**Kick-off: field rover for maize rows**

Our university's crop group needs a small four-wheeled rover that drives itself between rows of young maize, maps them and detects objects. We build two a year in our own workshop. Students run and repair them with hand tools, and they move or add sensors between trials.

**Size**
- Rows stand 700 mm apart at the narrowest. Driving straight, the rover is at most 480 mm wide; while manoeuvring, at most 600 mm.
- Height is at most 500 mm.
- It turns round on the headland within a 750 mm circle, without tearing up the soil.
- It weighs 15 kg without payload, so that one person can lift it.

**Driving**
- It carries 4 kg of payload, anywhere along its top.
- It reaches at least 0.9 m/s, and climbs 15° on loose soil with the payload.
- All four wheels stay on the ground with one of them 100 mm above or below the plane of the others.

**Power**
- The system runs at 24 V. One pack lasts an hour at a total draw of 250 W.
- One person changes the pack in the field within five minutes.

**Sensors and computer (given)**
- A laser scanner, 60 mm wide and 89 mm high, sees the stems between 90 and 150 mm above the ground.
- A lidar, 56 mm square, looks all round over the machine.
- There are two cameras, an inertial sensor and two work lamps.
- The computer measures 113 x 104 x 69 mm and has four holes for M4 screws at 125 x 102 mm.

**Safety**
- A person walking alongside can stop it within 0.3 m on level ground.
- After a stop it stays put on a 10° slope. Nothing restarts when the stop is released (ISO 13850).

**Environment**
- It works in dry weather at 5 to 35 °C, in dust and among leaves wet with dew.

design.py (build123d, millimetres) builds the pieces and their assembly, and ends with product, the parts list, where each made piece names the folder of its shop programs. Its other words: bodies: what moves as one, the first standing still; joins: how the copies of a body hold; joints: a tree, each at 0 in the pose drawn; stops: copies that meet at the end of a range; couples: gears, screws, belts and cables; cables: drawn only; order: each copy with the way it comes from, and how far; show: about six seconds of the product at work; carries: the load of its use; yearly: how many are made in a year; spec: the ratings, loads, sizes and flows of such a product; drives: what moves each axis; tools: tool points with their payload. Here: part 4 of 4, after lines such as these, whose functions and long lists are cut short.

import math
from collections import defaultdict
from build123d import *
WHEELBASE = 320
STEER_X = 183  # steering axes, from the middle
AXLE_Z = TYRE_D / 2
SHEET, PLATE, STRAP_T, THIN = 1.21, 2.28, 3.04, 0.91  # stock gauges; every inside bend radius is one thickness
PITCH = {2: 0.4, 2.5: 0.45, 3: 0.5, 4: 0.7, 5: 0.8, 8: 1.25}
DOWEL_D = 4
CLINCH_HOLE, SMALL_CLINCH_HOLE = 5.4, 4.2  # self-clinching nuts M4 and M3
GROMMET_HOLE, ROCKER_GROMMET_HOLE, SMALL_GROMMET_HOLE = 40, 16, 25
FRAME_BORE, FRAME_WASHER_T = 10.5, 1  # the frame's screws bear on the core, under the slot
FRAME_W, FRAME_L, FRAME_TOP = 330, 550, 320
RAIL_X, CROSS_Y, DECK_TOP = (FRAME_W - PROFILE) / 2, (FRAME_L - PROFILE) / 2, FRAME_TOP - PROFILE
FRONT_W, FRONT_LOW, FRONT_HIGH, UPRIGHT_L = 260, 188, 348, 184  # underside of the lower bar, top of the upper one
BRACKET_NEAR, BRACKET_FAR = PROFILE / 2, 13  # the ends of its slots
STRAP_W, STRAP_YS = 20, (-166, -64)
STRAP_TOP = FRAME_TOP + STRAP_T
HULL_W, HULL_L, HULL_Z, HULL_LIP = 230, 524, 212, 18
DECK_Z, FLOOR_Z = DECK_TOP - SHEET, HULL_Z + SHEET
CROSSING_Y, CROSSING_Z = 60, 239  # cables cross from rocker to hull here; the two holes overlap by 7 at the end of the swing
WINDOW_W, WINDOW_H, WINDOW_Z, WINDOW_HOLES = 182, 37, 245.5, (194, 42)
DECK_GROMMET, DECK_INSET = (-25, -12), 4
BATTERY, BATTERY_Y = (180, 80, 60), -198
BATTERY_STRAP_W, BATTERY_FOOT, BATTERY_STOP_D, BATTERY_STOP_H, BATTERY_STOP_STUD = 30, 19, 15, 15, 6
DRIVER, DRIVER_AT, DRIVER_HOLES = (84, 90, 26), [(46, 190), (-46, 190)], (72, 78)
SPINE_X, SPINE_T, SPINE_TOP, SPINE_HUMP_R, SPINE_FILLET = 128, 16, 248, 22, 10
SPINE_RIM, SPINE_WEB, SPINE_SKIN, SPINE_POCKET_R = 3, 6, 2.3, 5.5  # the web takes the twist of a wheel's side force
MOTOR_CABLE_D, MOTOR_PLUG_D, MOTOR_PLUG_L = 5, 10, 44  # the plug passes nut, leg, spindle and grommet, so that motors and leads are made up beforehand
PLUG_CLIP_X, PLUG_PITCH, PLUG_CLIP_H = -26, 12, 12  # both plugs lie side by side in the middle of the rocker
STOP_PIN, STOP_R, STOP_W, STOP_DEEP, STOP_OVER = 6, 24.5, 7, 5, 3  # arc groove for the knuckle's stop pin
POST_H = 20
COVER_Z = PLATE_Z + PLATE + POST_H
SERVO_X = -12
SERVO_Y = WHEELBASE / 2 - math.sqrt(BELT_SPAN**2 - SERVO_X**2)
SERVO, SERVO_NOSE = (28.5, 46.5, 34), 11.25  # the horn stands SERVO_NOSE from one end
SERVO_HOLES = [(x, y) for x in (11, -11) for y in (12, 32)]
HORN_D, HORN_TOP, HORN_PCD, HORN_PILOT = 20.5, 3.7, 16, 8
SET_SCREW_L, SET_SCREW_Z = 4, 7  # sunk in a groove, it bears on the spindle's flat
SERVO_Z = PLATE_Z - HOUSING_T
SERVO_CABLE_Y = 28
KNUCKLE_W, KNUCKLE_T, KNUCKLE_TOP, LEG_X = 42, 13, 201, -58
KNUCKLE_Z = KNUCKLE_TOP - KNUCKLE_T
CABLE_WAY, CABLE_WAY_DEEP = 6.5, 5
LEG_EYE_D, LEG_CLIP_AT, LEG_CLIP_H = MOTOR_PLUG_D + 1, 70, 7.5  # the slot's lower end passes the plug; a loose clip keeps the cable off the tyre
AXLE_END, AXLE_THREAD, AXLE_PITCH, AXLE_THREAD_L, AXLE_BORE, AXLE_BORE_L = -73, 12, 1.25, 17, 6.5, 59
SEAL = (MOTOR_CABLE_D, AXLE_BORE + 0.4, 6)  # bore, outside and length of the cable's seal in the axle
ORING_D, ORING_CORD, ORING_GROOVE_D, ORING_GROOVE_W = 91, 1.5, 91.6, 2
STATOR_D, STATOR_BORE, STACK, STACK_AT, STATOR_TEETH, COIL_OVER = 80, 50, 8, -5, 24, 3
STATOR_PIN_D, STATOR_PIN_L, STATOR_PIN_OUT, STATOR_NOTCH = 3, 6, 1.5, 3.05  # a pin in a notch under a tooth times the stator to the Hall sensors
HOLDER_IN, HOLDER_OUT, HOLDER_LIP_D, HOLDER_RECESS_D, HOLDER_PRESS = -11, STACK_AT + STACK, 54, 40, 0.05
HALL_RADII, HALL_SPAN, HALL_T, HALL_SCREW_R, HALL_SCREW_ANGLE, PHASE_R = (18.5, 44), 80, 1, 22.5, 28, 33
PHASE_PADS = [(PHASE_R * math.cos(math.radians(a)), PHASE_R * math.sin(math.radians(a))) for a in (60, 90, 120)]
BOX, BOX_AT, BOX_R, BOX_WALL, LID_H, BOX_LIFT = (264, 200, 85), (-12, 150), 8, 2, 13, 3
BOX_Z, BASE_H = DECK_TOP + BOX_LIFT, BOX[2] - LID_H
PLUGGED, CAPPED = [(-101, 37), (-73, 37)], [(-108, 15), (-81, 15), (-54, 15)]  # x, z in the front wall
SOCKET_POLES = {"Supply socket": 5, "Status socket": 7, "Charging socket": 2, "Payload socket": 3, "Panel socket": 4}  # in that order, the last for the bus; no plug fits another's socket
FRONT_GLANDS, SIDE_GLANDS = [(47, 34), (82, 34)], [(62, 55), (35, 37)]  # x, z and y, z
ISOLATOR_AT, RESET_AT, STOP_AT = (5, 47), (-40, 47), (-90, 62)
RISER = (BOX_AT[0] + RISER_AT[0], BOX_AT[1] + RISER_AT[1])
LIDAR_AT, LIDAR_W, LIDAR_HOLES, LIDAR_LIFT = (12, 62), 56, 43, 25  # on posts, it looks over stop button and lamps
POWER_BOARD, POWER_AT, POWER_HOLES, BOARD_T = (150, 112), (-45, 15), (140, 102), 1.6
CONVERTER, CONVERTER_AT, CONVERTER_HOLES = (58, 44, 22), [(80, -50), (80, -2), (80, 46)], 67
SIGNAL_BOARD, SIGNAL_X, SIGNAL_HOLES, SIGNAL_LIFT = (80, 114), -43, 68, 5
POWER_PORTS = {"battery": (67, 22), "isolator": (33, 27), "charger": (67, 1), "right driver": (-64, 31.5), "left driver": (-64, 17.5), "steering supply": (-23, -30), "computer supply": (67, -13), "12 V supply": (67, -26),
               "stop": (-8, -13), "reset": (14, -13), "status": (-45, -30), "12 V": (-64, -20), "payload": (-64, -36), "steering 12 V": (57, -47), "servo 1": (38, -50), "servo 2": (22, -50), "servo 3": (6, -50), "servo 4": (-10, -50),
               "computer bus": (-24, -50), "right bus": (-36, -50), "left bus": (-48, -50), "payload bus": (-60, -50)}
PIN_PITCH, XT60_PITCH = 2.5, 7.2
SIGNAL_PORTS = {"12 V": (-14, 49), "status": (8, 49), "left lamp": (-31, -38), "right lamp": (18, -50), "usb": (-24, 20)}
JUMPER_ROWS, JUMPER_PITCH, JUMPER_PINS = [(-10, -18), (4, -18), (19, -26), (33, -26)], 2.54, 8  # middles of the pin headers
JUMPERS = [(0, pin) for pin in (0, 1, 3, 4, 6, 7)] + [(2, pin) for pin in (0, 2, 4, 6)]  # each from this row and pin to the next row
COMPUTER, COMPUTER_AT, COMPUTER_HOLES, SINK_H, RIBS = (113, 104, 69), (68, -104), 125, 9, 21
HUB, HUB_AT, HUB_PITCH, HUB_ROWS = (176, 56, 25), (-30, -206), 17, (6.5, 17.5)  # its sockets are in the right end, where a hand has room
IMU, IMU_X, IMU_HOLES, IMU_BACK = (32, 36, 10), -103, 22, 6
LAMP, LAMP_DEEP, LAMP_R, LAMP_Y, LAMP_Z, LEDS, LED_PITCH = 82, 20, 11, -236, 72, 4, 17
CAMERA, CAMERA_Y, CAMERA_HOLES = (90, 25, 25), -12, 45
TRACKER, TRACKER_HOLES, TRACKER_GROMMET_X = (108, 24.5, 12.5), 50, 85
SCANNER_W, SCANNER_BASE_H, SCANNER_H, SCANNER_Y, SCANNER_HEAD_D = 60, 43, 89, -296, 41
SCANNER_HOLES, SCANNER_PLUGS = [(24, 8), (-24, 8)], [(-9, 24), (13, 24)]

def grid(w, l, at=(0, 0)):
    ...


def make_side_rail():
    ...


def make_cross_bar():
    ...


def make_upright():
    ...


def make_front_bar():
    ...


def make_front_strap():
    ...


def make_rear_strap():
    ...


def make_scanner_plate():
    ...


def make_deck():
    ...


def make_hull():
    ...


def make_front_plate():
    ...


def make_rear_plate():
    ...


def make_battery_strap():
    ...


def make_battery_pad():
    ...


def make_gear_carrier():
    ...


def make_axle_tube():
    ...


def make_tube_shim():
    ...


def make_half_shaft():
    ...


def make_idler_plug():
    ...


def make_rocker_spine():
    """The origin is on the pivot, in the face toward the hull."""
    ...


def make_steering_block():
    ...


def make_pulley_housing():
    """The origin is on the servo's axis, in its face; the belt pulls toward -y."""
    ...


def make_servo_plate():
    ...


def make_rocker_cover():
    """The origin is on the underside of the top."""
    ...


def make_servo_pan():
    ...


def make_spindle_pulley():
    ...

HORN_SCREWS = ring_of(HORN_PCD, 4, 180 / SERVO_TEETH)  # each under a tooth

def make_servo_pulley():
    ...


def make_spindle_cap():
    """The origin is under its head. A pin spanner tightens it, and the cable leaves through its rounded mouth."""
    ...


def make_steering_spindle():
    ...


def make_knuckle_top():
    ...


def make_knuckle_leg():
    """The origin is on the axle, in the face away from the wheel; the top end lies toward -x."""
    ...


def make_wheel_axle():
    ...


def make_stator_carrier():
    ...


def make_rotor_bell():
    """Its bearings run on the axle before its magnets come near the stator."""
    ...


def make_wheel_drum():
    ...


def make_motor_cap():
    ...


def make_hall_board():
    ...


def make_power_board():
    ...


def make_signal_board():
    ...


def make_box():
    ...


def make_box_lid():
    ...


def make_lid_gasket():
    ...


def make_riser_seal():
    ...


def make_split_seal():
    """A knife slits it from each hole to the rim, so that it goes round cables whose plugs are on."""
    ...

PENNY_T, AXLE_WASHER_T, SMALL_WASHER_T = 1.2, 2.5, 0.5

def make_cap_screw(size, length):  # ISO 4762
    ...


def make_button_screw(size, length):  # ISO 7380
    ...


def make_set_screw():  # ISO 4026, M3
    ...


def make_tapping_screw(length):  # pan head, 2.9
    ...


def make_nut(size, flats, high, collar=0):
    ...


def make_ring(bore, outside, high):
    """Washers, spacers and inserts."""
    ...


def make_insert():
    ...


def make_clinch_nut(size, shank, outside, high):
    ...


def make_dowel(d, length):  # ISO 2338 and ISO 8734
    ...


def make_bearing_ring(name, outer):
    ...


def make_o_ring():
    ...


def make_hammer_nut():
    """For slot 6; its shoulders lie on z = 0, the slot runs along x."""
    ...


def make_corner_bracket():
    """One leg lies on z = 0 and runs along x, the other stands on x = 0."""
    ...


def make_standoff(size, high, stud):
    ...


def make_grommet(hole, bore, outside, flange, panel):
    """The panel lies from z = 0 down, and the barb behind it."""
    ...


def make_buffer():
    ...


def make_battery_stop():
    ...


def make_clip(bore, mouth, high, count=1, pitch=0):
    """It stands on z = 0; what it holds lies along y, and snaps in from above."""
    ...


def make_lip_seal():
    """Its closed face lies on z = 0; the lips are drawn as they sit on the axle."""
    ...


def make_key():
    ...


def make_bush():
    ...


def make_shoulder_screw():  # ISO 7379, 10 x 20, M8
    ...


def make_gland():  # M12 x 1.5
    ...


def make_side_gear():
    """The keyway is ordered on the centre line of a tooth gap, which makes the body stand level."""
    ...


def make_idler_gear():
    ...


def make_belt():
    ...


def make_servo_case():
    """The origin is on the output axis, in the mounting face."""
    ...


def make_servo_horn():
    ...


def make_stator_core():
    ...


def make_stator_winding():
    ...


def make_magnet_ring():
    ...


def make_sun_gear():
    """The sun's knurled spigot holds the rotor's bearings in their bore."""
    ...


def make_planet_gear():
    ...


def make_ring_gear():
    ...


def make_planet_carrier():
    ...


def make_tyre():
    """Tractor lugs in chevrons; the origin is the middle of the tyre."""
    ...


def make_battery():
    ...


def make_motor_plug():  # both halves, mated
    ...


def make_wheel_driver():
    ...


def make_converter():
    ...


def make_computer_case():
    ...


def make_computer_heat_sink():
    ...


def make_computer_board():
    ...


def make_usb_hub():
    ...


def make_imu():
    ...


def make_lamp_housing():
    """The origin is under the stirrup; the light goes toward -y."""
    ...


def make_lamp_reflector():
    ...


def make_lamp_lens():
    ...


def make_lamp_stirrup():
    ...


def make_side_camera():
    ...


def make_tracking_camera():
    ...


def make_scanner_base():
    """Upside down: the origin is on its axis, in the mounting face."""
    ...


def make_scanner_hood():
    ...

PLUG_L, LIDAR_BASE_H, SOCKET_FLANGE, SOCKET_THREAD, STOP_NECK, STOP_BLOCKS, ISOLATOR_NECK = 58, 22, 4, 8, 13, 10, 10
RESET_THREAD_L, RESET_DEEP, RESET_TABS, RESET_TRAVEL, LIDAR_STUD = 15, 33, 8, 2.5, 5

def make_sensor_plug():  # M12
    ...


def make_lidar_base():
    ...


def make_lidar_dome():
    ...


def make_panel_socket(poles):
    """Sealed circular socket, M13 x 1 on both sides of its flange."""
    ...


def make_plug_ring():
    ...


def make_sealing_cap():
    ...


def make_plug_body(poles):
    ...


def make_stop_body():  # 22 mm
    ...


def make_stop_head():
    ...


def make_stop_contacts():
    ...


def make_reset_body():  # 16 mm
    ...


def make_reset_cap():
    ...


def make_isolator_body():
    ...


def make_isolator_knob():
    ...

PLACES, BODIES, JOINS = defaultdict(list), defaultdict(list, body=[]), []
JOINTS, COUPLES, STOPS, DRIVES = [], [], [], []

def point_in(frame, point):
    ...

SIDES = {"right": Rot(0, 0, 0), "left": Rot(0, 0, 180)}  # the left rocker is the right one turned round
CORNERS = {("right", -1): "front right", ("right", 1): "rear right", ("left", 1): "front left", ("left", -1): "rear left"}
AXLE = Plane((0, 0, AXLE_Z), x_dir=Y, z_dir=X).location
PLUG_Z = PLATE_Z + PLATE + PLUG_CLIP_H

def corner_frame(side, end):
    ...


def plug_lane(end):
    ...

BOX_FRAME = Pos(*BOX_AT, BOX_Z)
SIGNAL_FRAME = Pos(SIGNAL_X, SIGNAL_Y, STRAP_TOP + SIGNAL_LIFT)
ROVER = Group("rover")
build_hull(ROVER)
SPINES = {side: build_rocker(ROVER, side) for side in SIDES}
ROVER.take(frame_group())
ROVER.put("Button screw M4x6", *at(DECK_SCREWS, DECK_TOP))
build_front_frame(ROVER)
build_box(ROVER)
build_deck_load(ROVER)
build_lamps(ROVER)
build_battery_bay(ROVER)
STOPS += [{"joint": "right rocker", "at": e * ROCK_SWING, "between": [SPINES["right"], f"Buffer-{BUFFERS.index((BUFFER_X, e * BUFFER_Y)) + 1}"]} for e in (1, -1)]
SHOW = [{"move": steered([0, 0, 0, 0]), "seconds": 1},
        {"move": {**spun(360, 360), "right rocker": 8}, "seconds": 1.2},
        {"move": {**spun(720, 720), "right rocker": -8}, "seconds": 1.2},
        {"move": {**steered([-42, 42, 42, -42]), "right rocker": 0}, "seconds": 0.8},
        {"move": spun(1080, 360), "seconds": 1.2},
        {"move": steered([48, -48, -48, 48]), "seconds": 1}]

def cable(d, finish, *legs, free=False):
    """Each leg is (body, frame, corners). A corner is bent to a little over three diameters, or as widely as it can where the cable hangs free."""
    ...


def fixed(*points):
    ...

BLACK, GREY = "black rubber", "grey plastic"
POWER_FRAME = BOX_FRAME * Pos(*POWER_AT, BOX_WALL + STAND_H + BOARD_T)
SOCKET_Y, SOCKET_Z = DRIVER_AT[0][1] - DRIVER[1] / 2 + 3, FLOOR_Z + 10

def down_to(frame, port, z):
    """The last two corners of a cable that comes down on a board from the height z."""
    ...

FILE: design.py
def power_port(name, z, dx=0):
    return down_to(POWER_FRAME * Pos(dx, 0), POWER_PORTS[name], z)


def signal_port(name, z):
    return down_to(SIGNAL_FRAME * Pos(0, 0, BOARD_T), SIGNAL_PORTS[name], z)


def rising(dx, dy, low, high):
    return (RISER[0] + dx, RISER[1] + dy, low), (RISER[0] + dx, RISER[1] + dy, high)


def computer_port(column, row):
    x, y, z = COMPUTER_AT[0] + 20 * column, COMPUTER_AT[1] + COMPUTER[1] / 2 - 1.2, STRAP_TOP + (27, 43)[row]
    return (x, y + 42, z), (x, y, z)


def hub_port(column, row, lead):
    x, y, z = HUB_AT[0] + HUB[0] / 2 - 3, HUB_AT[1] + HUB_PITCH * column, DECK_TOP + HUB_ROWS[row]
    return (x + lead, y, z), (x, y, z)


def converter_end(k, dy, z):
    x, y = BOX_AT[0] + CONVERTER_AT[k][0] - CONVERTER[0] / 2, BOX_AT[1] + CONVERTER_AT[k][1] + dy
    return (x - 22, y, z), (x - 22, y, BOX_Z + 18), (x, y, BOX_Z + 18)


def corner_cables(side, end):
    corner, s, rocker = CORNERS[side, end], 1 if side == "right" else -1, f"{side} rocker"
    front = corner.startswith("front")
    e, loop, groove, run = -1 if front else 1, AXLE_END - 16, LEG_X + KNUCKLE_T - CABLE_WAY_DEEP / 2, KNUCKLE_Z + 1
    over, channel, slot, board = COVER_Z - MOTOR_CABLE_D / 2 - 0.2, SPINE_X + SPINE_T + 3.5, AXLE_Z + 32, HOLDER_IN - HALL_T - 3
    lane, plug_end, lead_y = plug_lane(end), MOTOR_PLUG_L / 2, CROSSING_Y + 2
    # Torsion-rated robot cable, 3 x 0.25 and 5 x 0.08 mm2. It lies loose from the loop at the axle to the plug, so all of that length shares the steering's twist
    motor = cable(MOTOR_CABLE_D, BLACK,
                  (f"{corner} steering", corner_frame(side, end), [(board, 0, AXLE_Z + PHASE_R), (board, 0, AXLE_Z), (loop, 0, AXLE_Z), (loop, 0, slot), (groove, 0, slot), (groove, 0, run), (0, 0, run)]),
                  (rocker, SIDES[side], [(STEER_X + 2.5, end * WHEELBASE / 2, over), (channel, end * 150, over), (channel, end * 66, over), (lane, end * 42, over), (lane, end * 28, PLUG_Z), (lane, end * plug_end, PLUG_Z)]))
    x = s * (DRIVER_AT[0][0] + (10 if front else 30))  # each lead goes on from its plug to the far crossing, and hangs free inside the hull
    lead = cable(MOTOR_CABLE_D, BLACK,
                 (rocker, SIDES[side], [(lane, -end * plug_end, PLUG_Z), (lane, -end * lead_y, PLUG_Z)]),
                 fixed((x, -e * lead_y, PLUG_Z), *([] if front else [(x, -20, 266), (x, 30, 266)]), (x, 110, SOCKET_Z), (x, SOCKET_Y, SOCKET_Z)))
    servo_x, socket_z, k = STEER_X + SERVO_X, SERVO_Z - 22, list(CORNERS.values()).index(corner)
    servo_y, servo_z = CROSSING_Y - 3, CROSSING_Z - 2.5
    servo = cable(3, BLACK,
                  (rocker, SIDES[side], [(servo_x, end * (SERVO_Y - SERVO[1] + SERVO_NOSE + 1.5), socket_z), (servo_x, end * SERVO_CABLE_Y, socket_z), (servo_x, end * SERVO_CABLE_Y, servo_z + 3), (channel + 8, end * servo_y, servo_z)]),
                  fixed((s * 88, e * servo_y, servo_z), *([(s * 88, -20, 272), (s * 88, 30, 272)] if front else []), *rising(s * (4 if front else 9), -10 if front else -5, 272 if front else 258, 340 + 4 * k), *power_port(f"servo {k + 1}", 340 + 4 * k)))
    phases = [cable(1.2, "copper", (f"{corner} steering", corner_frame(side, end) * AXLE, [(u, v, HOLDER_IN), (u, v, STACK_AT - COIL_OVER)])) for u, v in PHASE_PADS]
    return [motor, lead, servo, *phases]


def driver_cables(side, s):
    feed, bus = s * (DRIVER_AT[0][0] - 10), s * (DRIVER_AT[0][0] - 30)
    return [cable(5, BLACK, fixed((feed, SOCKET_Y, SOCKET_Z), (feed, 112, SOCKET_Z), *rising(s * 7, 2, 262, 366 + 3 * s), *power_port(f"{side} driver", 366 + 3 * s))),
            cable(3, GREY, fixed((bus, SOCKET_Y, SOCKET_Z), (bus, 124, SOCKET_Z), *rising(s * 3, -3, 268, 358 + 2 * s), *power_port(f"{side} bus", 358 + 2 * s)))]


def jumpers():
    colours = ("orange", "yellow", "red", "green", "white", "red", "#d8407a", "purple", "#d8407a", "red")
    for colour, (row, pin) in zip(colours, JUMPERS):
        (x0, y0), (x1, y1), dy = JUMPER_ROWS[row], JUMPER_ROWS[row + 1], (pin - (JUMPER_PINS - 1) / 2) * JUMPER_PITCH
        top = 19 + 2 * (pin % 3)
        yield cable(1.6, f"{colour} plastic", ("body", SIGNAL_FRAME, [(x0, y0 + dy, BOARD_T), (x0 - 4, y0 + dy, top), (x1 + 2, y1 + dy, top), (x1, y1 + dy, BOARD_T)]))


def box_point(x, y, z):
    return tuple(point_in(BOX_FRAME, (x, y, z)))


def switch_wires():
    """From the power board to the isolator, the two contacts of the stop button, and the reset button."""
    ix, iy, iz = box_point(ISOLATOR_AT[0], BOX[1] / 2 - BOX_WALL - 26, ISOLATOR_AT[1])
    sx, sy, sz = box_point(STOP_AT[0], STOP_AT[1], BOX[2] - 39)
    rx, ry, rz = box_point(RESET_AT[0], BOX[1] / 2 - RESET_DEEP, RESET_AT[1])
    for k in (-1, 1):
        x, back = sx + k * STOP_BLOCKS / 2, sy + 29 - 2 * k
        yield cable(3.5, "red plastic", fixed((ix + 8 * k, iy, iz), (ix + 8 * k, iy - 10, iz), *power_port("isolator", iz, k * XT60_PITCH / 2)))
        yield cable(2, "red plastic", fixed((x, sy - 19, sz), (x, sy - 42, sz), *power_port("stop", sz, (k / 2 - 1) * PIN_PITCH)))
        yield cable(2, "blue plastic", fixed((x, sy + 19, sz), (x, back, sz), (sx + 27 - 2 * k, back, sz), *power_port("stop", sz + 3, (k / 2 + 1) * PIN_PITCH)))
        yield cable(2, "green plastic", fixed((rx + k * RESET_TABS / 2, ry, rz), (rx + k * RESET_TABS / 2, ry - 15, rz), *power_port("reset", rz, k * PIN_PITCH / 2)))


def body_cables():
    wall, side = -BOX[1] / 2, BOX[0] / 2
    (px, pz), (qx, qz) = PLUGGED
    (cx, cz), (ex, _), (fx, _) = CAPPED
    (gx, gz), (hx, hz) = FRONT_GLANDS
    (ay, az), (by, bz) = SIDE_GLANDS
    lx, ly, lz = box_point(LIDAR_AT[0], LIDAR_AT[1] - LIDAR_W / 2, BOX[2] + LIDAR_LIFT + 8)
    (dx, dy), plug_top, lamp_back = DECK_GROMMET, FRONT_LOW - STRAP_T + 1 + PLUG_L, LAMP_Y + LAMP_DEEP / 2
    (ux, uy), (vx, vy) = [(x, SCANNER_Y + y) for x, y in SCANNER_PLUGS]
    wx, wy, wz = point_in(SIGNAL_FRAME, (*SIGNAL_PORTS["usb"], BOARD_T + 6))
    battery_z, cam_z = FLOOR_Z + BATTERY[2] / 2, FRAME_TOP + BRACKET_FAR
    front_port = (COMPUTER_AT[0] + 20, COMPUTER_AT[1] - COMPUTER[1] / 2 + 1.2, STRAP_TOP + 24)
    laid = [
        (6, BLACK, [(0, BATTERY_Y + BATTERY[1] / 2 - 4, battery_z), (0, -140, battery_z), (-80, -140, battery_z), (-80, -100, battery_z), (0, -100, 255), (0, -50, 281), (0, 40, 281), *rising(0, 8, 281, 377), *power_port("battery", 377)]),  # from the pack, with its loop
        (3, BLACK, [box_point(cx, wall + 11, cz), box_point(cx, -70, cz), box_point(cx, -55, 54), *power_port("charger", BOX_Z + 54)]),  # charging socket
        (3, BLACK, [*power_port("12 V", BOX_Z + 50)[::-1], *converter_end(1, -18, BOX_Z + 50)]),  # 12 V to the payload's fuse
        (3, BLACK, [box_point(ex, wall + 11, cz), box_point(ex, -70, cz), box_point(ex, -70, 46), *power_port("payload", BOX_Z + 46)]),  # and on to its socket
        (3, GREY, [box_point(fx, wall + 11, cz), box_point(fx, -70, cz), box_point(fx, -70, 42), *power_port("payload bus", BOX_Z + 42)]),
        (4, BLACK, [*power_port("steering supply", 352)[::-1], *converter_end(0, 10, 352)]),
        (4, BLACK, [*power_port("steering 12 V", 347)[::-1], *converter_end(0, -12, 347)]),
        (3, BLACK, [*power_port("12 V supply", 374)[::-1], *converter_end(1, 12, 374)]),
        (3, BLACK, [*power_port("computer supply", 380)[::-1], *converter_end(2, -10, 380)]),
        (3, BLACK, [*converter_end(1, -12, 340)[::-1], box_point(px, -50, pz), box_point(px, wall + 11, pz)]),  # 12 V to the first plug
        (3, GREY, [*power_port("status", BOX_Z + qz)[::-1], box_point(qx, -55, qz), box_point(qx, wall + 11, qz)]),  # sense lines of both relays and the pack to the second
        (5, BLACK, [(ux, uy, plug_top), (ux, uy, 287), (ux, -150, 287), (dx - 6, -70, 281), (dx - 6, dy, 281), (dx - 6, dy, BOX_Z + gz), (BOX_AT[0] + gx, dy, BOX_Z + gz), box_point(gx, -35, gz), box_point(36, -12, 18), box_point(51, -2, 18)]),  # 12 V to the scanner
        (5, GREY, [(vx, vy, plug_top), (vx, vy, 287), (vx, -150, 287), (dx + 6, -70, 290), (dx + 6, dy, 281), (dx + 6, dy, STRAP_TOP + 27), *computer_port(-2, 0)]),  # scanner data
        (4, BLACK, [(TRACKER[0] / 2, HULL_L / 2 + 8, WINDOW_Z), (TRACKER_GROMMET_X, HULL_L / 2 + 8, WINDOW_Z), (TRACKER_GROMMET_X, 230, WINDOW_Z), (TRACKER_GROMMET_X, 160, 288), (40, 20, 288), (dx, dy + 8, 284), (dx, dy + 8, 330), *computer_port(-1, 0)]),  # tracking camera
        (4, BLACK, [(-FRAME_W / 2 - 12, CAMERA_Y + CAMERA[0] / 2, cam_z), (-FRAME_W / 2 - 12, 50, cam_z), (-150, 50, 325), (-136, 24, 312), (-118, 0, 304), (-50, -42, 304), (20, -36, 312), (68, -8, 322), (68, -8, STRAP_TOP + 27), *computer_port(0, 0)[1:]]),  # side camera
        (3, GREY, [(wx, wy, wz), (wx, wy + 22, wz), (wx - 27, wy + 22, wz + 3), (wx - 27, wy - 4, DECK_TOP + 10), (100, -140, 313), *hub_port(1, 1, 45)]),  # signal board to hub
        (4, BLACK, [*hub_port(0, 0, 60)[::-1], (115, -100, 308), (100, -11, 308), (88, -11, 366), *computer_port(1, 1)[1:]]),  # hub to computer
        (4, BLACK, [*hub_port(1, 0, 45)[::-1], (BOX_AT[0] + hx, -100, 307), (BOX_AT[0] + hx, -40, 310), (BOX_AT[0] + hx, 0, BOX_Z + hz), box_point(hx, -60, hz), box_point(30, -30, hz), box_point(30, 4, 18), box_point(51, 4, 18)]),  # 12 V to the hub
    ]
    hanging = [
        (5, BLACK, [*converter_end(2, 10, BOX_Z + az)[::-1][:2], box_point(29, ay, az), box_point(side + 20, ay, az), box_point(side + 44, ay - 4, az), (196, 80, 354), (186, 22, 352), *computer_port(2, 0)]),  # 19 V to the computer
        (5, BLACK, [*power_port("computer bus", BOX_Z + bz + 6)[::-1], box_point(30, by, bz), box_point(side + 20, by, bz), box_point(side + 40, by - 4, bz), (164, 70, 340), (146, 8, 340), *computer_port(1, 0)]),  # bus to the computer
        (4, GREY, [box_point(px, wall - 34, pz), box_point(px, wall - 52, pz - 2), (-80, -24, 326), (-58, -44, 350), *signal_port("12 V", 352)]),
        (3, "white plastic", [box_point(qx, wall - 34, qz), box_point(qx, wall - 48, qz), (-52, -14, 342), (-66, -40, 352), (-56, -76, 356), *signal_port("status", 352)]),
        (4, GREY, [(lx, ly, lz), (lx, ly - 22, lz), (lx - 3, 115, 396), (-12, 40, 400), (-24, -30, 398), (-10, -120, 392), (6, -172, 382), (45, -180, 350), (front_port[0], -184, front_port[2]), front_port]),  # lidar
        (4, BLACK, [(IMU_X + 8, STRAP_YS[0] + IMU_BACK + IMU[1] / 2, STRAP_TOP + 5), (IMU_X + 8, -128, STRAP_TOP + 8), (-76, -98, 356), (-30, -72, 358), (-6, -24, 366), *computer_port(-2, 1)]),  # inertial sensor
        (5, BLACK, [(RAIL_X + 5, lamp_back, 392), (RAIL_X + 7, -150, 388), (212, -154, 385), (208, -210, 380), (150, -206, 350), (70, -196, 331), (10, -186, 340), *signal_port("right lamp", 354)]),
        (5, BLACK, [(-RAIL_X + 5, lamp_back, 362), (-RAIL_X + 5, -194, 356), (-100, -208, 348), *signal_port("left lamp", 352)]),
    ]
    return [cable(d, finish, fixed(*points), free=free) for free, runs in ((False, laid), (True, hanging)) for d, finish, points in runs]


CABLES = [*[c for key in CORNERS for c in corner_cables(*key)], *driver_cables("right", 1), *driver_cables("left", -1), *switch_wires(), *body_cables(), *jumpers()]

if __name__ == "__main__":

    def copies(name, piece):
        return [place * piece for place in PLACES[name]]

    converter, sensor_plug = make_converter(), make_sensor_plug()
    assembly = Compound(children=[
        *copies("Hull", make_hull()),  # Hull
        *copies("Clinch nut", make_clinch_nut(4, CLINCH_HOLE, 7.9, 2)),  # Clinch nut
        *copies("Grommet", make_grommet(GROMMET_HOLE, 32, 48, 2.2, SHEET)),  # Grommet
        *copies("Gear carrier", make_gear_carrier()),  # Gear carrier
        *copies("Axle tube", make_axle_tube()),  # Axle tube
        *copies("Tube shim", make_tube_shim()),  # Tube shim
        *copies("Bearing 6002 inner ring", make_bearing_ring("6002", outer=False)),  # Bearing 6002 inner ring
        *copies("Bearing 6002 outer ring", make_bearing_ring("6002", outer=True)),  # Bearing 6002 outer ring
        *copies("Half shaft", make_half_shaft()),  # Half shaft
        *copies("Key", make_key()),  # Key
        *copies("Side gear", make_side_gear()),  # Side gear
        *copies("Penny washer", make_ring(5.3, 20, PENNY_T)),  # Penny washer
        *copies("Idler plug", make_idler_plug()),  # Idler plug
        *copies("Idler gear", make_idler_gear()),  # Idler gear
        *copies("Bush", make_bush()),  # Bush
        *copies("Shoulder screw", make_shoulder_screw()),  # Shoulder screw
        *copies("Battery", make_battery()),  # Battery
        *copies("Battery stop", make_battery_stop()),  # Battery stop
        *copies("Buffer", make_buffer()),  # Buffer
        *copies("Battery strap", make_battery_strap()),  # Battery strap
        *copies("Battery pad", make_battery_pad()),  # Battery pad
        *copies("Wheel driver", make_wheel_driver()),  # Wheel driver
        *copies("Front plate", make_front_plate()),  # Front plate
        *copies("Rear plate", make_rear_plate()),  # Rear plate
        *copies("Small grommet", make_grommet(SMALL_GROMMET_HOLE, 19, 31, 2, SHEET)),  # Small grommet
        *copies("Tracking camera", make_tracking_camera()),  # Tracking camera
        *copies("Rocker spine", make_rocker_spine()),  # Rocker spine
        *copies("Steering block", make_steering_block()),  # Steering block
        *copies("Bearing 7904 inner ring", make_bearing_ring("7904", outer=False)),  # Bearing 7904 inner ring
        *copies("Bearing 7904 outer ring", make_bearing_ring("7904", outer=True)),  # Bearing 7904 outer ring
        *copies("Rocker grommet", make_grommet(ROCKER_GROMMET_HOLE, 12, 21, 2, SPINE_SKIN)),  # Rocker grommet
        *copies("Servo plate", make_servo_plate()),  # Servo plate
        *copies("Small clinch nut", make_clinch_nut(3, SMALL_CLINCH_HOLE, 6.3, 1.5)),  # Small clinch nut
        *copies("Servo case", make_servo_case()),  # Servo case
        *copies("Servo horn", make_servo_horn()),  # Servo horn
        *copies("Servo pulley", make_servo_pulley()),  # Servo pulley
        *copies("Pulley housing", make_pulley_housing()),  # Pulley housing
        *copies("Bearing 6704 inner ring", make_bearing_ring("6704", outer=False)),  # Bearing 6704 inner ring
        *copies("Bearing 6704 outer ring", make_bearing_ring("6704", outer=True)),  # Bearing 6704 outer ring
        *copies("Bearing 686 inner ring", make_bearing_ring("686", outer=False)),  # Bearing 686 inner ring
        *copies("Bearing 686 outer ring", make_bearing_ring("686", outer=True)),  # Bearing 686 outer ring
        *copies("Servo pan", make_servo_pan()),  # Servo pan
        *copies("Wheel axle", make_wheel_axle()),  # Wheel axle
        *copies("Stator carrier", make_stator_carrier()),  # Stator carrier
        *copies("Stator core", make_stator_core()),  # Stator core
        *copies("Stator winding", make_stator_winding()),  # Stator winding
        *copies("Hall board", make_hall_board()),  # Hall board
        *copies("Rotor bell", make_rotor_bell()),  # Rotor bell
        *copies("Bearing 6801 inner ring", make_bearing_ring("6801", outer=False)),  # Bearing 6801 inner ring
        *copies("Bearing 6801 outer ring", make_bearing_ring("6801", outer=True)),  # Bearing 6801 outer ring
        *copies("Sun gear", make_sun_gear()),  # Sun gear
        *copies("Planet carrier", make_planet_carrier()),  # Planet carrier
        *copies("Planet gear", make_planet_gear()),  # Planet gear
        *copies("Ring gear", make_ring_gear()),  # Ring gear
        *copies("Wheel drum", make_wheel_drum()),  # Wheel drum
        *copies("Bearing 6900 inner ring", make_bearing_ring("6900", outer=False)),  # Bearing 6900 inner ring
        *copies("Bearing 6900 outer ring", make_bearing_ring("6900", outer=True)),  # Bearing 6900 outer ring
        *copies("Magnet ring", make_magnet_ring()),  # Magnet ring
        *copies("Tyre", make_tyre()),  # Tyre
        *copies("Motor cap", make_motor_cap()),  # Motor cap
        *copies("Bearing 6903 inner ring", make_bearing_ring("6903", outer=False)),  # Bearing 6903 inner ring
        *copies("Bearing 6903 outer ring", make_bearing_ring("6903", outer=True)),  # Bearing 6903 outer ring
        *copies("Shaft seal", make_lip_seal()),  # Shaft seal
        *copies("O-ring", make_o_ring()),  # O-ring
        *copies("Cable seal", make_ring(*SEAL)),  # Cable seal
        *copies("Knuckle leg", make_knuckle_leg()),  # Knuckle leg
        *copies("Leg clip", make_clip(CABLE_WAY, MOTOR_CABLE_D - 1, LEG_CLIP_H)),  # Leg clip
        *copies("Washer M12", make_ring(13, 24, AXLE_WASHER_T)),  # Washer M12
        *copies("Axle nut", make_nut(12, 18, 10.8)),  # Axle nut
        *copies("Knuckle top", make_knuckle_top()),  # Knuckle top
        *copies("Stop pin", make_dowel(STOP_PIN, 20)),  # Stop pin
        *copies("Steering spindle", make_steering_spindle()),  # Steering spindle
        *copies("Spindle pulley", make_spindle_pulley()),  # Spindle pulley
        *copies("Set screw", make_set_screw()),  # Set screw
        *copies("Belt", make_belt()),  # Belt
        *copies("Spindle cap", make_spindle_cap()),  # Spindle cap
        *copies("Plug clip", make_clip(MOTOR_PLUG_D, MOTOR_PLUG_D - 1.2, PLUG_CLIP_H, 2, PLUG_PITCH)),  # Plug clip
        *copies("Motor plug", make_motor_plug()),  # Motor plug
        *copies("Standoff", make_standoff(3, POST_H, 6)),  # Standoff
        *copies("Rocker cover", make_rocker_cover()),  # Rocker cover
        *copies("Cross bar", make_cross_bar()),  # Cross bar
        *copies("Hammer nut", make_hammer_nut()),  # Hammer nut
        *copies("Side rail", make_side_rail()),  # Side rail
        *copies("Washer M5", make_ring(5.3, 10, FRAME_WASHER_T)),  # Washer M5
        *copies("Deck", make_deck()),  # Deck
        *copies("Upright", make_upright()),  # Upright
        *copies("Corner bracket", make_corner_bracket()),  # Corner bracket
        *copies("Front bar", make_front_bar()),  # Front bar
        *copies("Scanner base", make_scanner_base()),  # Scanner base
        *copies("Scanner hood", make_scanner_hood()),  # Scanner hood
        *copies("Scanner plate", make_scanner_plate()),  # Scanner plate
        *copies("Scanner power plug", sensor_plug),  # Scanner power plug
        *copies("Scanner data plug", sensor_plug),  # Scanner data plug
        *copies("Box", make_box()),  # Box
        *copies("Insert", make_insert()),  # Insert
        *copies("Riser seal", make_riser_seal()),  # Riser seal
        *copies("Split seal", make_split_seal()),  # Split seal
        *copies("Power board", make_power_board()),  # Power board
        *copies("Steering converter", converter),  # Steering converter
        *copies("12 V converter", converter),  # 12 V converter
        *copies("Computer converter", converter),  # Computer converter
        *copies("Supply socket", make_panel_socket(SOCKET_POLES["Supply socket"])),  # Supply socket
        *copies("Status socket", make_panel_socket(SOCKET_POLES["Status socket"])),  # Status socket
        *copies("Charging socket", make_panel_socket(SOCKET_POLES["Charging socket"])),  # Charging socket
        *copies("Payload socket", make_panel_socket(SOCKET_POLES["Payload socket"])),  # Payload socket
        *copies("Panel socket", make_panel_socket(SOCKET_POLES["Panel socket"])),  # Panel socket
        *copies("Socket nut", make_nut(13, 16, 3)),  # Socket nut
        *copies("Sealing cap", make_sealing_cap()),  # Sealing cap
        *copies("Plug ring", make_plug_ring()),  # Plug ring
        *copies("Plug body", make_plug_body(SOCKET_POLES["Supply socket"])),  # Plug body
        *copies("Status plug ring", make_plug_ring()),  # Status plug ring
        *copies("Status plug body", make_plug_body(SOCKET_POLES["Status socket"])),  # Status plug body
        *copies("Gland", make_gland()),  # Gland
        *copies("Gland nut", make_nut(12, 18, 6)),  # Gland nut
        *copies("Isolator body", make_isolator_body()),  # Isolator body
        *copies("Isolator knob", make_isolator_knob()),  # Isolator knob
        *copies("Isolator nut", make_nut(22, 27, 3)),  # Isolator nut
        *copies("Reset button body", make_reset_body()),  # Reset button body
        *copies("Reset button cap", make_reset_cap()),  # Reset button cap
        *copies("Reset button nut", make_nut(16, 19, 3)),  # Reset button nut
        *copies("Box spacer", make_ring(4.3, 8, BOX_LIFT)),  # Box spacer
        *copies("Box lid", make_box_lid()),  # Box lid
        *copies("Lid gasket", make_lid_gasket()),  # Lid gasket
        *copies("Lidar post", make_standoff(2.5, LIDAR_LIFT, LIDAR_STUD)),  # Lidar post
        *copies("Lidar base", make_lidar_base()),  # Lidar base
        *copies("Lidar dome", make_lidar_dome()),  # Lidar dome
        *copies("Stop button body", make_stop_body()),  # Stop button body
        *copies("Stop button head", make_stop_head()),  # Stop button head
        *copies("Stop button nut", make_ring(22, 29, 6)),  # Stop button nut
        *copies("Stop button contacts", make_stop_contacts()),  # Stop button contacts
        *copies("Front strap", make_front_strap()),  # Front strap
        *copies("Rear strap", make_rear_strap()),  # Rear strap
        *copies("Inertial sensor", make_imu()),  # Inertial sensor
        *copies("Computer case", make_computer_case()),  # Computer case
        *copies("Computer board", make_computer_board()),  # Computer board
        *copies("Computer heat sink", make_computer_heat_sink()),  # Computer heat sink
        *copies("Board spacer", make_ring(3.2, 6, SIGNAL_LIFT)),  # Board spacer
        *copies("Signal board", make_signal_board()),  # Signal board
        *copies("USB hub", make_usb_hub()),  # USB hub
        *copies("Side camera", make_side_camera()),  # Side camera
        *copies("Washer M3", make_ring(3.2, 7, SMALL_WASHER_T)),  # Washer M3
        *copies("Lamp stirrup", make_lamp_stirrup()),  # Lamp stirrup
        *copies("Lamp housing", make_lamp_housing()),  # Lamp housing
        *copies("Lamp reflector", make_lamp_reflector()),  # Lamp reflector
        *copies("Lamp lens", make_lamp_lens()),  # Lamp lens

        *copies("Lock nut M5", make_nut(5, 8, 4.7, 1.5)),  # Lock nut M5
        *copies("Button screw M2.5x6", make_button_screw(2.5, 6)),  # Button screw M2.5x6
        *copies("Button screw M2.5x14", make_button_screw(2.5, 14)),  # Button screw M2.5x14
        *copies("Button screw M3x6", make_button_screw(3, 6)),  # Button screw M3x6
        *copies("Button screw M3x8", make_button_screw(3, 8)),  # Button screw M3x8
        *copies("Button screw M3x10", make_button_screw(3, 10)),  # Button screw M3x10
        *copies("Button screw M4x6", make_button_screw(4, 6)),  # Button screw M4x6
        *copies("Button screw M4x8", make_button_screw(4, 8)),  # Button screw M4x8
        *copies("Button screw M4x10", make_button_screw(4, 10)),  # Button screw M4x10
        *copies("Button screw M5x6", make_button_screw(5, 6)),  # Button screw M5x6
        *copies("Button screw M5x8", make_button_screw(5, 8)),  # Button screw M5x8
        *copies("Button screw M5x10", make_button_screw(5, 10)),  # Button screw M5x10
        *copies("Button screw M5x40", make_button_screw(5, 40)),  # Button screw M5x40
        *copies("Cap screw M2x20", make_cap_screw(2, 20)),  # Cap screw M2x20
        *copies("Cap screw M4x12", make_cap_screw(4, 12)),  # Cap screw M4x12
        *copies("Cap screw M5x16", make_cap_screw(5, 16)),  # Cap screw M5x16
        *copies("Cap screw M5x20", make_cap_screw(5, 20)),  # Cap screw M5x20
        *copies("Cap screw M5x25", make_cap_screw(5, 25)),  # Cap screw M5x25
        *copies("Dowel 3x6", make_dowel(STATOR_PIN_D, STATOR_PIN_L)),  # Dowel 3x6
        *copies("Dowel 4x12", make_dowel(DOWEL_D, 12)),  # Dowel 4x12
        *copies("Dowel 4x16", make_dowel(DOWEL_D, 16)),  # Dowel 4x16
        *copies("Tapping screw 2.9x9.5", make_tapping_screw(9.5)),  # Tapping screw 2.9x9.5
    ])


def made(name, material, finish):
    return {name: {"folder": name.lower().replace(" ", "_"), "material": material, "finish": finish}}


def bought(name, material, finish, grams, *threads, **more):
    return {"bought": name, "material": material, "finish": finish, "grams": grams, **({"threads": list(threads)} if threads else {}), **more}


def thread(d, start, end, male=False, pitch=None):
    return {"male": male, "d": d, "pitch": pitch or PITCH[d], "from": list(start), "to": list(end)}


def tapped(d, points, z0, z1):
    return [thread(d, (x, y, z0), (x, y, z1)) for x, y in points]


def axial(d, z0, z1, male=False, pitch=None):
    return thread(d, (0, 0, z0), (0, 0, z1), male, pitch)


def pair(pitch, y=0):
    return [(pitch / 2, y), (-pitch / 2, y)]


ALU, HARD_ALU, SHEET_ALU, PROFILE_ALU, STEEL = "aluminium 6061-T6", "aluminium 7075-T6", "aluminium 5052-H32", "aluminium 6063-T6", "steel C45"
SERVO_NAME = "bus servo 12 V, 350:1, absolute encoder, 1.4 N m rated, 4.1 N m stall at 2.3 A"
MOTOR_NAME = "frameless outrunner motor kit 89 x 10, 24 V 40 W, 24 slots, 28 poles, 0.32 N m/A, 1.7 ohm, 0.69 N m rated at 2.2 A, 1.3 N m peak at 4.1 A"
GEARS_NAME = "planetary gear set for hub motors, 5:1, module 0.7, 6 wide, 24, 48 and 120 teeth, steel, 8 N m"
STEER_BEARING_NAME = "sealed angular-contact ball bearing 7904, 20 x 37 x 9, 25 degrees, matched for light preload back to back"
THIN_BEARING_NAME, RESET_NAME = "sealed thin-section ball bearing 6704, 20 x 27 x 4", "sealed panel push button 16 mm, momentary, flush, 3 A"
COMPUTER_NAME, LAMP_NAME, STOP_NAME = "fanless computer 19 V 35 W", "work lamp 12 V 18 W, 16 LEDs", "mushroom emergency stop switch for a 22 mm hole, 2 NC, 10 A"
SCANNER_NAME, LIDAR_NAME, ISOLATOR_NAME = "laser scanner 270 degrees, 12 V 4 W, Ethernet", "lidar 360 degrees, USB 5 V 2 W", "rotary battery isolator 48 V 50 A"
PLUG_NAME, STATUS_PLUG_NAME = (f"sealed circular cable plug 13 mm, {SOCKET_POLES[socket]} poles, 5 A" for socket in ("Supply socket", "Status socket"))

product = {
    "name": "Four-wheel-steered rocker rover",
    "yearly": 2,
    "pieces": {
        **{k: v for name in ("Side rail", "Cross bar", "Upright", "Front bar") for k, v in made(name, PROFILE_ALU, "aluminium").items()},
        **{k: v for name in ("Front strap", "Rear strap", "Scanner plate", "Deck", "Hull", "Front plate", "Rear plate", "Battery strap", "Servo plate", "Tube shim") for k, v in made(name, SHEET_ALU, "aluminium").items()},
        **{k: v for name in ("Gear carrier", "Axle tube", "Idler plug", "Rocker spine", "Steering block", "Pulley housing", "Spindle pulley", "Servo pulley", "Knuckle top", "Knuckle leg", "Stator carrier", "Rotor bell") for k, v in made(name, ALU, "aluminium").items()},
        **{k: v for name in ("Half shaft", "Steering spindle", "Spindle cap") for k, v in made(name, HARD_ALU, "aluminium").items()},
        **{k: v for name in ("Hall board", "Power board") for k, v in made(name, "FR4", "green plastic").items()},
        **made("Signal board", "FR4", "white plastic"),
        **made("Wheel axle", STEEL, "zinc steel"),
        **made("Rocker cover", SHEET_ALU, "black paint"),
        **made("Wheel drum", ALU, "black paint"),
        **made("Motor cap", ALU, "black paint"),
        **{k: v for name in ("Battery pad", "Lid gasket", "Riser seal", "Split seal") for k, v in made(name, "foam", BLACK).items()},
        **made("Servo pan", "ASA", "black plastic"),
        **made("Box", "ASA", "#b9b6bd plastic"),
        **made("Box lid", "ASA", "#d4d4dc plastic"),
        **{name: {"bought": f"{'ISO7380' if name.startswith('Button') else 'ISO4762'} {name.split()[-1]}", "finish": "zinc steel"} for name in PLACES if name.startswith(("Button screw", "Cap screw"))},
        **{name: {"bought": f"TAPPING {name.split()[-1]}"} for name in PLACES if name.startswith("Tapping")},
        **{name: {"bought": f"ISO2338 {name.split()[-1]}"} for name in PLACES if name.startswith("Dowel")},
        **{name: {"bought": f"BEARING {name.split()[1]}"} for name in PLACES if name.startswith("Bearing") and name.split()[1] not in ("7904", "6704")},
        "Bearing 7904 inner ring": bought(STEER_BEARING_NAME, "bearing steel 100Cr6", "ground steel", 14),
        "Bearing 7904 outer ring": bought(STEER_BEARING_NAME, "bearing steel 100Cr6", "ground steel", 23),
        "Bearing 6704 inner ring": bought(THIN_BEARING_NAME, "bearing steel 100Cr6", "ground steel", 2.2),
        "Bearing 6704 outer ring": bought(THIN_BEARING_NAME, "bearing steel 100Cr6", "ground steel", 3.3),
        "Set screw": {"bought": f"ISO4026 M3x{SET_SCREW_L}"},
        "Clinch nut": {"bought": "CLINCH M4"},
        "Small clinch nut": {"bought": "CLINCH M3"},
        "Washer M5": {"bought": "ISO7089 M5"},
        "Stop pin": bought("hardened dowel pin 6 m6 x 20, steel, ISO 8734", "hardened steel, 60 HRC", "ground steel", 4.44),
        "Cable seal": bought("silicone cable seal for a 6.5 mm bore and a 5 mm cable", "silicone", BLACK, 0.15),
        "Shaft seal": bought("rotary shaft seal 17 x 26 x 5, NBR, with dust lip", "rubber NBR", BLACK, 3),
        "Motor plug": bought("sealed overmoulded connector pair, 10 across, 3 poles of 6 A and 5 signal poles, keyed", "pa6", "black plastic", 6),
        "Plug clip": bought("self-adhesive twin cable clip 2 x 10, nylon", "pa6", "black plastic", 1.7, flexible=True),
        "Leg clip": bought("self-adhesive cable clip 6.5, nylon", "pa6", "black plastic", 0.7, flexible=True),
        "Insert": {"bought": "INSERT M3x4"},
        "Washer M3": {"bought": "ISO7089 M3"},
        "Washer M12": {"bought": "ISO7089 M12"},
        "Axle nut": {"bought": "ISO4032 M12x1.25"},
        "Lock nut M5": {"bought": "ISO7040 M5"},
        "O-ring": {"bought": f"ORING {ORING_D}x{ORING_CORD}"},
        "Gland": bought("nylon cable gland M12 x 1.5, for cables of 3 to 6.5", "pa6", "black plastic", 4.5, axial(12, 0, -8, True, 1.5)),
        "Gland nut": bought("nylon lock nut M12 x 1.5 for cable glands", "pa6", "black plastic", 1, axial(12, 0, 6, pitch=1.5)),
        "Penny washer": bought("penny washer M5, 20 x 1.2, zinc steel", "steel", "zinc steel", 2.7),
        "Hammer nut": bought("hammer nut for profile 20, slot 6, M5, steel", "steel", "zinc steel", 1, axial(5, 1.3, -3.1)),
        "Corner bracket": bought("die-cast corner bracket 20 x 20 for profile 20", "aluminium", "aluminium", 7),
        "Standoff": bought("male-female hexagon standoff M3 x 20 + 6, 5.5 across flats, aluminium", "aluminium", "aluminium", 1.4, axial(3, 0, -6, male=True), axial(3, POST_H, POST_H - 6)),
        "Lidar post": bought("male-female hexagon standoff M2.5 x 25 + 5, 5 across flats, aluminium", "aluminium", "aluminium", 1.4, axial(2.5, 0, -LIDAR_STUD, male=True), axial(2.5, LIDAR_LIFT, LIDAR_LIFT - 6)),
        "Board spacer": bought("round spacer M3 x 5, bore 3.2, outside 6, nylon", "pa6", "white plastic", 0.1),
        "Box spacer": bought("round spacer M4 x 3, bore 4.3, outside 8, nylon", "pa6", "white plastic", 0.1),
        "Grommet": bought("push-in rubber grommet for a 40 mm hole, 40 x 32, 1.2 mm panel", "rubber", BLACK, 6.9, flexible=True),
        "Rocker grommet": bought("push-in rubber grommet for a 16 mm hole, 16 x 12, 2.3 mm panel", "rubber", BLACK, 1.3, flexible=True),
        "Small grommet": bought("push-in rubber grommet for a 25 mm hole, 25 x 19, 1.2 mm panel", "rubber", BLACK, 3, flexible=True),
        "Buffer": bought("rubber stop buffer 20 x 10 M5, tapped hole, 70 Shore A", "rubber", BLACK, 7, axial(5, 0, -6)),
        "Battery stop": bought("rubber stop buffer 15 x 15 M4, with stud", "rubber", BLACK, 5, axial(4, 0, -BATTERY_STOP_STUD, male=True)),
        "Key": bought("parallel key DIN6885 A 5 x 5 x 16, steel C45", STEEL, "steel", 2.9),
        "Bush": bought("flanged sintered bush 10 x 16 x 16, flange 22 x 3", "sintered bronze", "bronze", 16.5),
        "Shoulder screw": bought("shoulder screw 10 x 20, M8, ISO 7379, 12.9", "steel", "blackened steel", 26.5, axial(8, -2.8, -13, male=True)),
        "Side gear": bought("mitre gear, module 2, 20 teeth, bore 15 with keyway on the centre line of a tooth gap, hardened teeth", STEEL, "blackened steel", 80),
        "Idler gear": bought("mitre gear, module 2, 20 teeth, bore 16, hardened teeth", STEEL, "blackened steel", 58),
        "Belt": bought("timing belt round-tooth 5 mm, 9 wide, endless, 250 long, 50 teeth", "rubber", BLACK, 7.6, flexible=True),
        "Servo case": bought(SERVO_NAME, "aluminium", "black plastic", 78, *tapped(2.5, SERVO_HOLES, 0, -5)),
        "Servo horn": bought(SERVO_NAME, "aluminium", "aluminium", 4, *tapped(2, HORN_SCREWS, HORN_TOP, 0.2)),
        "Stator core": bought(MOTOR_NAME, "electrical steel", "steel", 115),
        "Stator winding": bought(MOTOR_NAME, "copper", "copper", 65),
        "Magnet ring": bought(MOTOR_NAME, "steel", "steel", 77),
        "Sun gear": bought(GEARS_NAME, "steel", "blackened steel", 12),
        "Planet gear": bought(GEARS_NAME, "sintered steel", "blackened steel", 9),
        "Planet carrier": bought(GEARS_NAME, "steel", "steel", 35),
        "Ring gear": bought(GEARS_NAME, "steel", "blackened steel", 59),
        "Tyre": bought("tractor tyre 170 x 58, for a 106 rim", "rubber", "#2b2b2d rubber", 250),
        "Battery": bought("lithium-ion battery pack 24 V 12 Ah 30 A, with protection board and thermistor", "pvc", "black plastic", 1300),
        "Wheel driver": bought("dual brushless driver 24 V, 2 x 10 A, regenerative, Hall inputs, RS-485", "aluminium", "black paint", 150, *tapped(3, grid(*DRIVER_HOLES), 0, 6)),
        "Steering converter": bought("potted converter 24 V to 12 V 10 A", "aluminium", "aluminium", 90),
        "12 V converter": bought("potted converter 24 V to 12 V 5 A", "aluminium", "aluminium", 90),
        "Computer converter": bought("potted converter 24 V to 19 V 4 A", "aluminium", "aluminium", 90),
        "Computer case": bought(COMPUTER_NAME, "aluminium", "black paint", 220),
        "Computer heat sink": bought(COMPUTER_NAME, "aluminium", "#55585c paint", 280),
        "Computer board": bought(COMPUTER_NAME, "FR4", "green plastic", 100),
        "USB hub": bought("powered USB hub, 4 ports, 12 V", "abs", "#3a3b40 plastic", 150),
        "Inertial sensor": bought("inertial sensor, USB 5 V 0.3 W", "aluminium", "#7d8492 paint", 20, *tapped(3, pair(IMU_HOLES, -IMU_BACK), 0, 6.5)),
        "Lamp housing": bought(LAMP_NAME, "aluminium", "black paint", 150),
        "Lamp reflector": bought(LAMP_NAME, "pc", "chrome", 25),
        "Lamp lens": bought(LAMP_NAME, "pc", "clear", 10),
        "Lamp stirrup": bought("stirrup of the work lamp", "steel", "black paint", 25),
        "Side camera": bought("stereo depth camera, USB 5 V 3.5 W", "aluminium", "#dfe3ea paint", 72, *tapped(3, pair(CAMERA_HOLES), 0, 6)),
        "Tracking camera": bought("tracking camera, USB 5 V 1.5 W", "aluminium", "dark grey paint", 55, *tapped(3, pair(TRACKER_HOLES), 0, 6)),
        "Scanner base": bought(SCANNER_NAME, "aluminium", "#c9cbbf paint", 200, *tapped(3, SCANNER_HOLES, 0, -6), *[thread(12, (x, y, 1), (x, y, 9), True, 1) for x, y in SCANNER_PLUGS]),
        "Scanner hood": bought(SCANNER_NAME, "pc", "black plastic", 50),
        "Scanner power plug": bought("circular plug M12 A, 5 pins, 4 A", "pa6", "black plastic", 15, axial(12, 0, 8, pitch=1)),
        "Scanner data plug": bought("circular plug M12 D, 4 pins, Ethernet", "pa6", "#3f7d5c plastic", 15, axial(12, 0, 8, pitch=1)),
        "Lidar base": bought(LIDAR_NAME, "abs", "black plastic", 70, *tapped(2.5, grid(LIDAR_HOLES, LIDAR_HOLES), 0, 6)),
        "Lidar dome": bought(LIDAR_NAME, "pc", "black plastic", 40),
        **{name: bought(f"sealed circular panel socket 13 mm, {poles} poles, 5 A, with nut", "pa6", "black plastic", 5, axial(13, 0, -11, True, 1), axial(13, SOCKET_FLANGE, SOCKET_FLANGE + SOCKET_THREAD, True, 1)) for name, poles in SOCKET_POLES.items()},
        "Socket nut": bought("thin panel nut M13x1, hexagon 16, 3 thick, nylon", "pa6", "black plastic", 1, axial(13, 0, 3, pitch=1)),
        "Plug ring": bought(PLUG_NAME, "pa6", "#1f6fd0 plastic", 3, axial(13, 0, SOCKET_THREAD, pitch=1)),
        "Plug body": bought(PLUG_NAME, "pa6", "black plastic", 5),
        "Status plug ring": bought(STATUS_PLUG_NAME, "pa6", "#1f6fd0 plastic", 3, axial(13, 0, SOCKET_THREAD, pitch=1)),
        "Status plug body": bought(STATUS_PLUG_NAME, "pa6", "black plastic", 5),
        "Sealing cap": bought("screw cap for 13 mm circular sockets", "pa6", "#1f6fd0 plastic", 3, axial(13, 0, SOCKET_THREAD, pitch=1)),
        "Stop button body": bought(STOP_NAME, "pa6", "yellow plastic", 14, axial(22, -STOP_NECK, -0.5, True, 1.5)),
        "Stop button head": bought(STOP_NAME, "pa6", "red plastic", 14),
        "Stop button nut": bought(STOP_NAME, "pa6", "grey plastic", 4, axial(22, 0, 6, pitch=1.5)),
        "Stop button contacts": bought(STOP_NAME, "pa6", "grey plastic", 17),
        "Reset button body": bought(RESET_NAME, "stainless steel", "steel", 13.7, axial(16, -RESET_THREAD_L, 0, True, 1)),
        "Reset button cap": bought(RESET_NAME, "stainless steel", "steel", 2.3),
        "Reset button nut": bought("thin panel nut M16x1, hexagon 19, 3 thick, brass", "brass", "brass", 2.4, axial(16, 0, 3, pitch=1)),
        "Isolator body": bought(ISOLATOR_NAME, "pa6", "black plastic", 45, axial(22, 0, ISOLATOR_NECK, True, 1.5)),
        "Isolator knob": bought(ISOLATOR_NAME, "pa6", "red plastic", 3),
        "Isolator nut": bought("thin panel nut M22x1.5, hexagon 27, 3 thick, brass", "brass", "brass", 6, axial(22, 0, 3, pitch=1.5)),
    },
    "bodies": dict(BODIES),
    "joins": JOINS,
    "joints": sorted(JOINTS, key=lambda joint: joint["on"].endswith("steering")),
    "stops": STOPS,
    "couples": COUPLES,
    "drives": DRIVES,
    "tools": [{"on": "Deck-1", "at": [0, 0, DECK_TOP], "payload_kg": 4}],
    "carries": [{"on": ["Side rail-1", "Side rail-2"], "newtons": 40}],
    # Rails: 24 V from the pack, through the 25 A main fuse on the power board and then the isolator.
    #   The charging socket joins ahead of the isolator, through a diode and a 5 A fuse: its pins are dead, and it charges with the rover off.
    #   24 V drive bus, 17 A peak, behind two relays in series, each with its own contact of the stop button: right and left wheel driver (10 A fuse, 8.2 A peak each).
    #     The reset button charges the bus through a resistor; then the relays close and hold themselves. Nothing starts when the stop is released or the isolator is turned on.
    #   24 V steering, 7.5 A fuse, behind a third relay that drops two seconds after the others: steering converter.
    #   24 V unswitched, 7.5 A fuse, 4.6 A on a low pack: computer converter and 12 V converter.
    #   12 V steering, 10 A: back to the power board, which hands it with the RS-485 bus to the four servos (1.85 A resettable fuse and 2.3 A stall each; encoders inside).
    #   19 V, 2 A: computer. 12 V, 5 A: scanner, hub, the signal board with its two lamp relays (1.5 A a lamp), and the payload socket (1 A resettable fuse). 5 V from USB: lidar, both cameras, inertial sensor.
    # Each hub motor has one cable, three phases and five Hall wires, through a plug under the cover to its side's driver; there is no holding brake or fan.
    # After a stop, or without power, the second relay lays the bus on a 1 ohm resistor, and the motors brake into it through the drivers' diodes: 0.1 m from full speed, and a creep of 0.2 m/s down 10 degrees.
    # In the two seconds that the steering has left, the wheels are turned to point at the middle, so that the rover can't roll.
    # The computer's RS-485 port reaches drivers and servos through the power board; the signal board reads the pack's voltage and that behind each relay, and so sees a welded contact.
    "cables": CABLES,
    "order": ROVER.steps,
    "show": SHOW,
    "spec": {"size": [None, 606, 454], "grams": 15000, "volts": 24, "watts": 250},
}
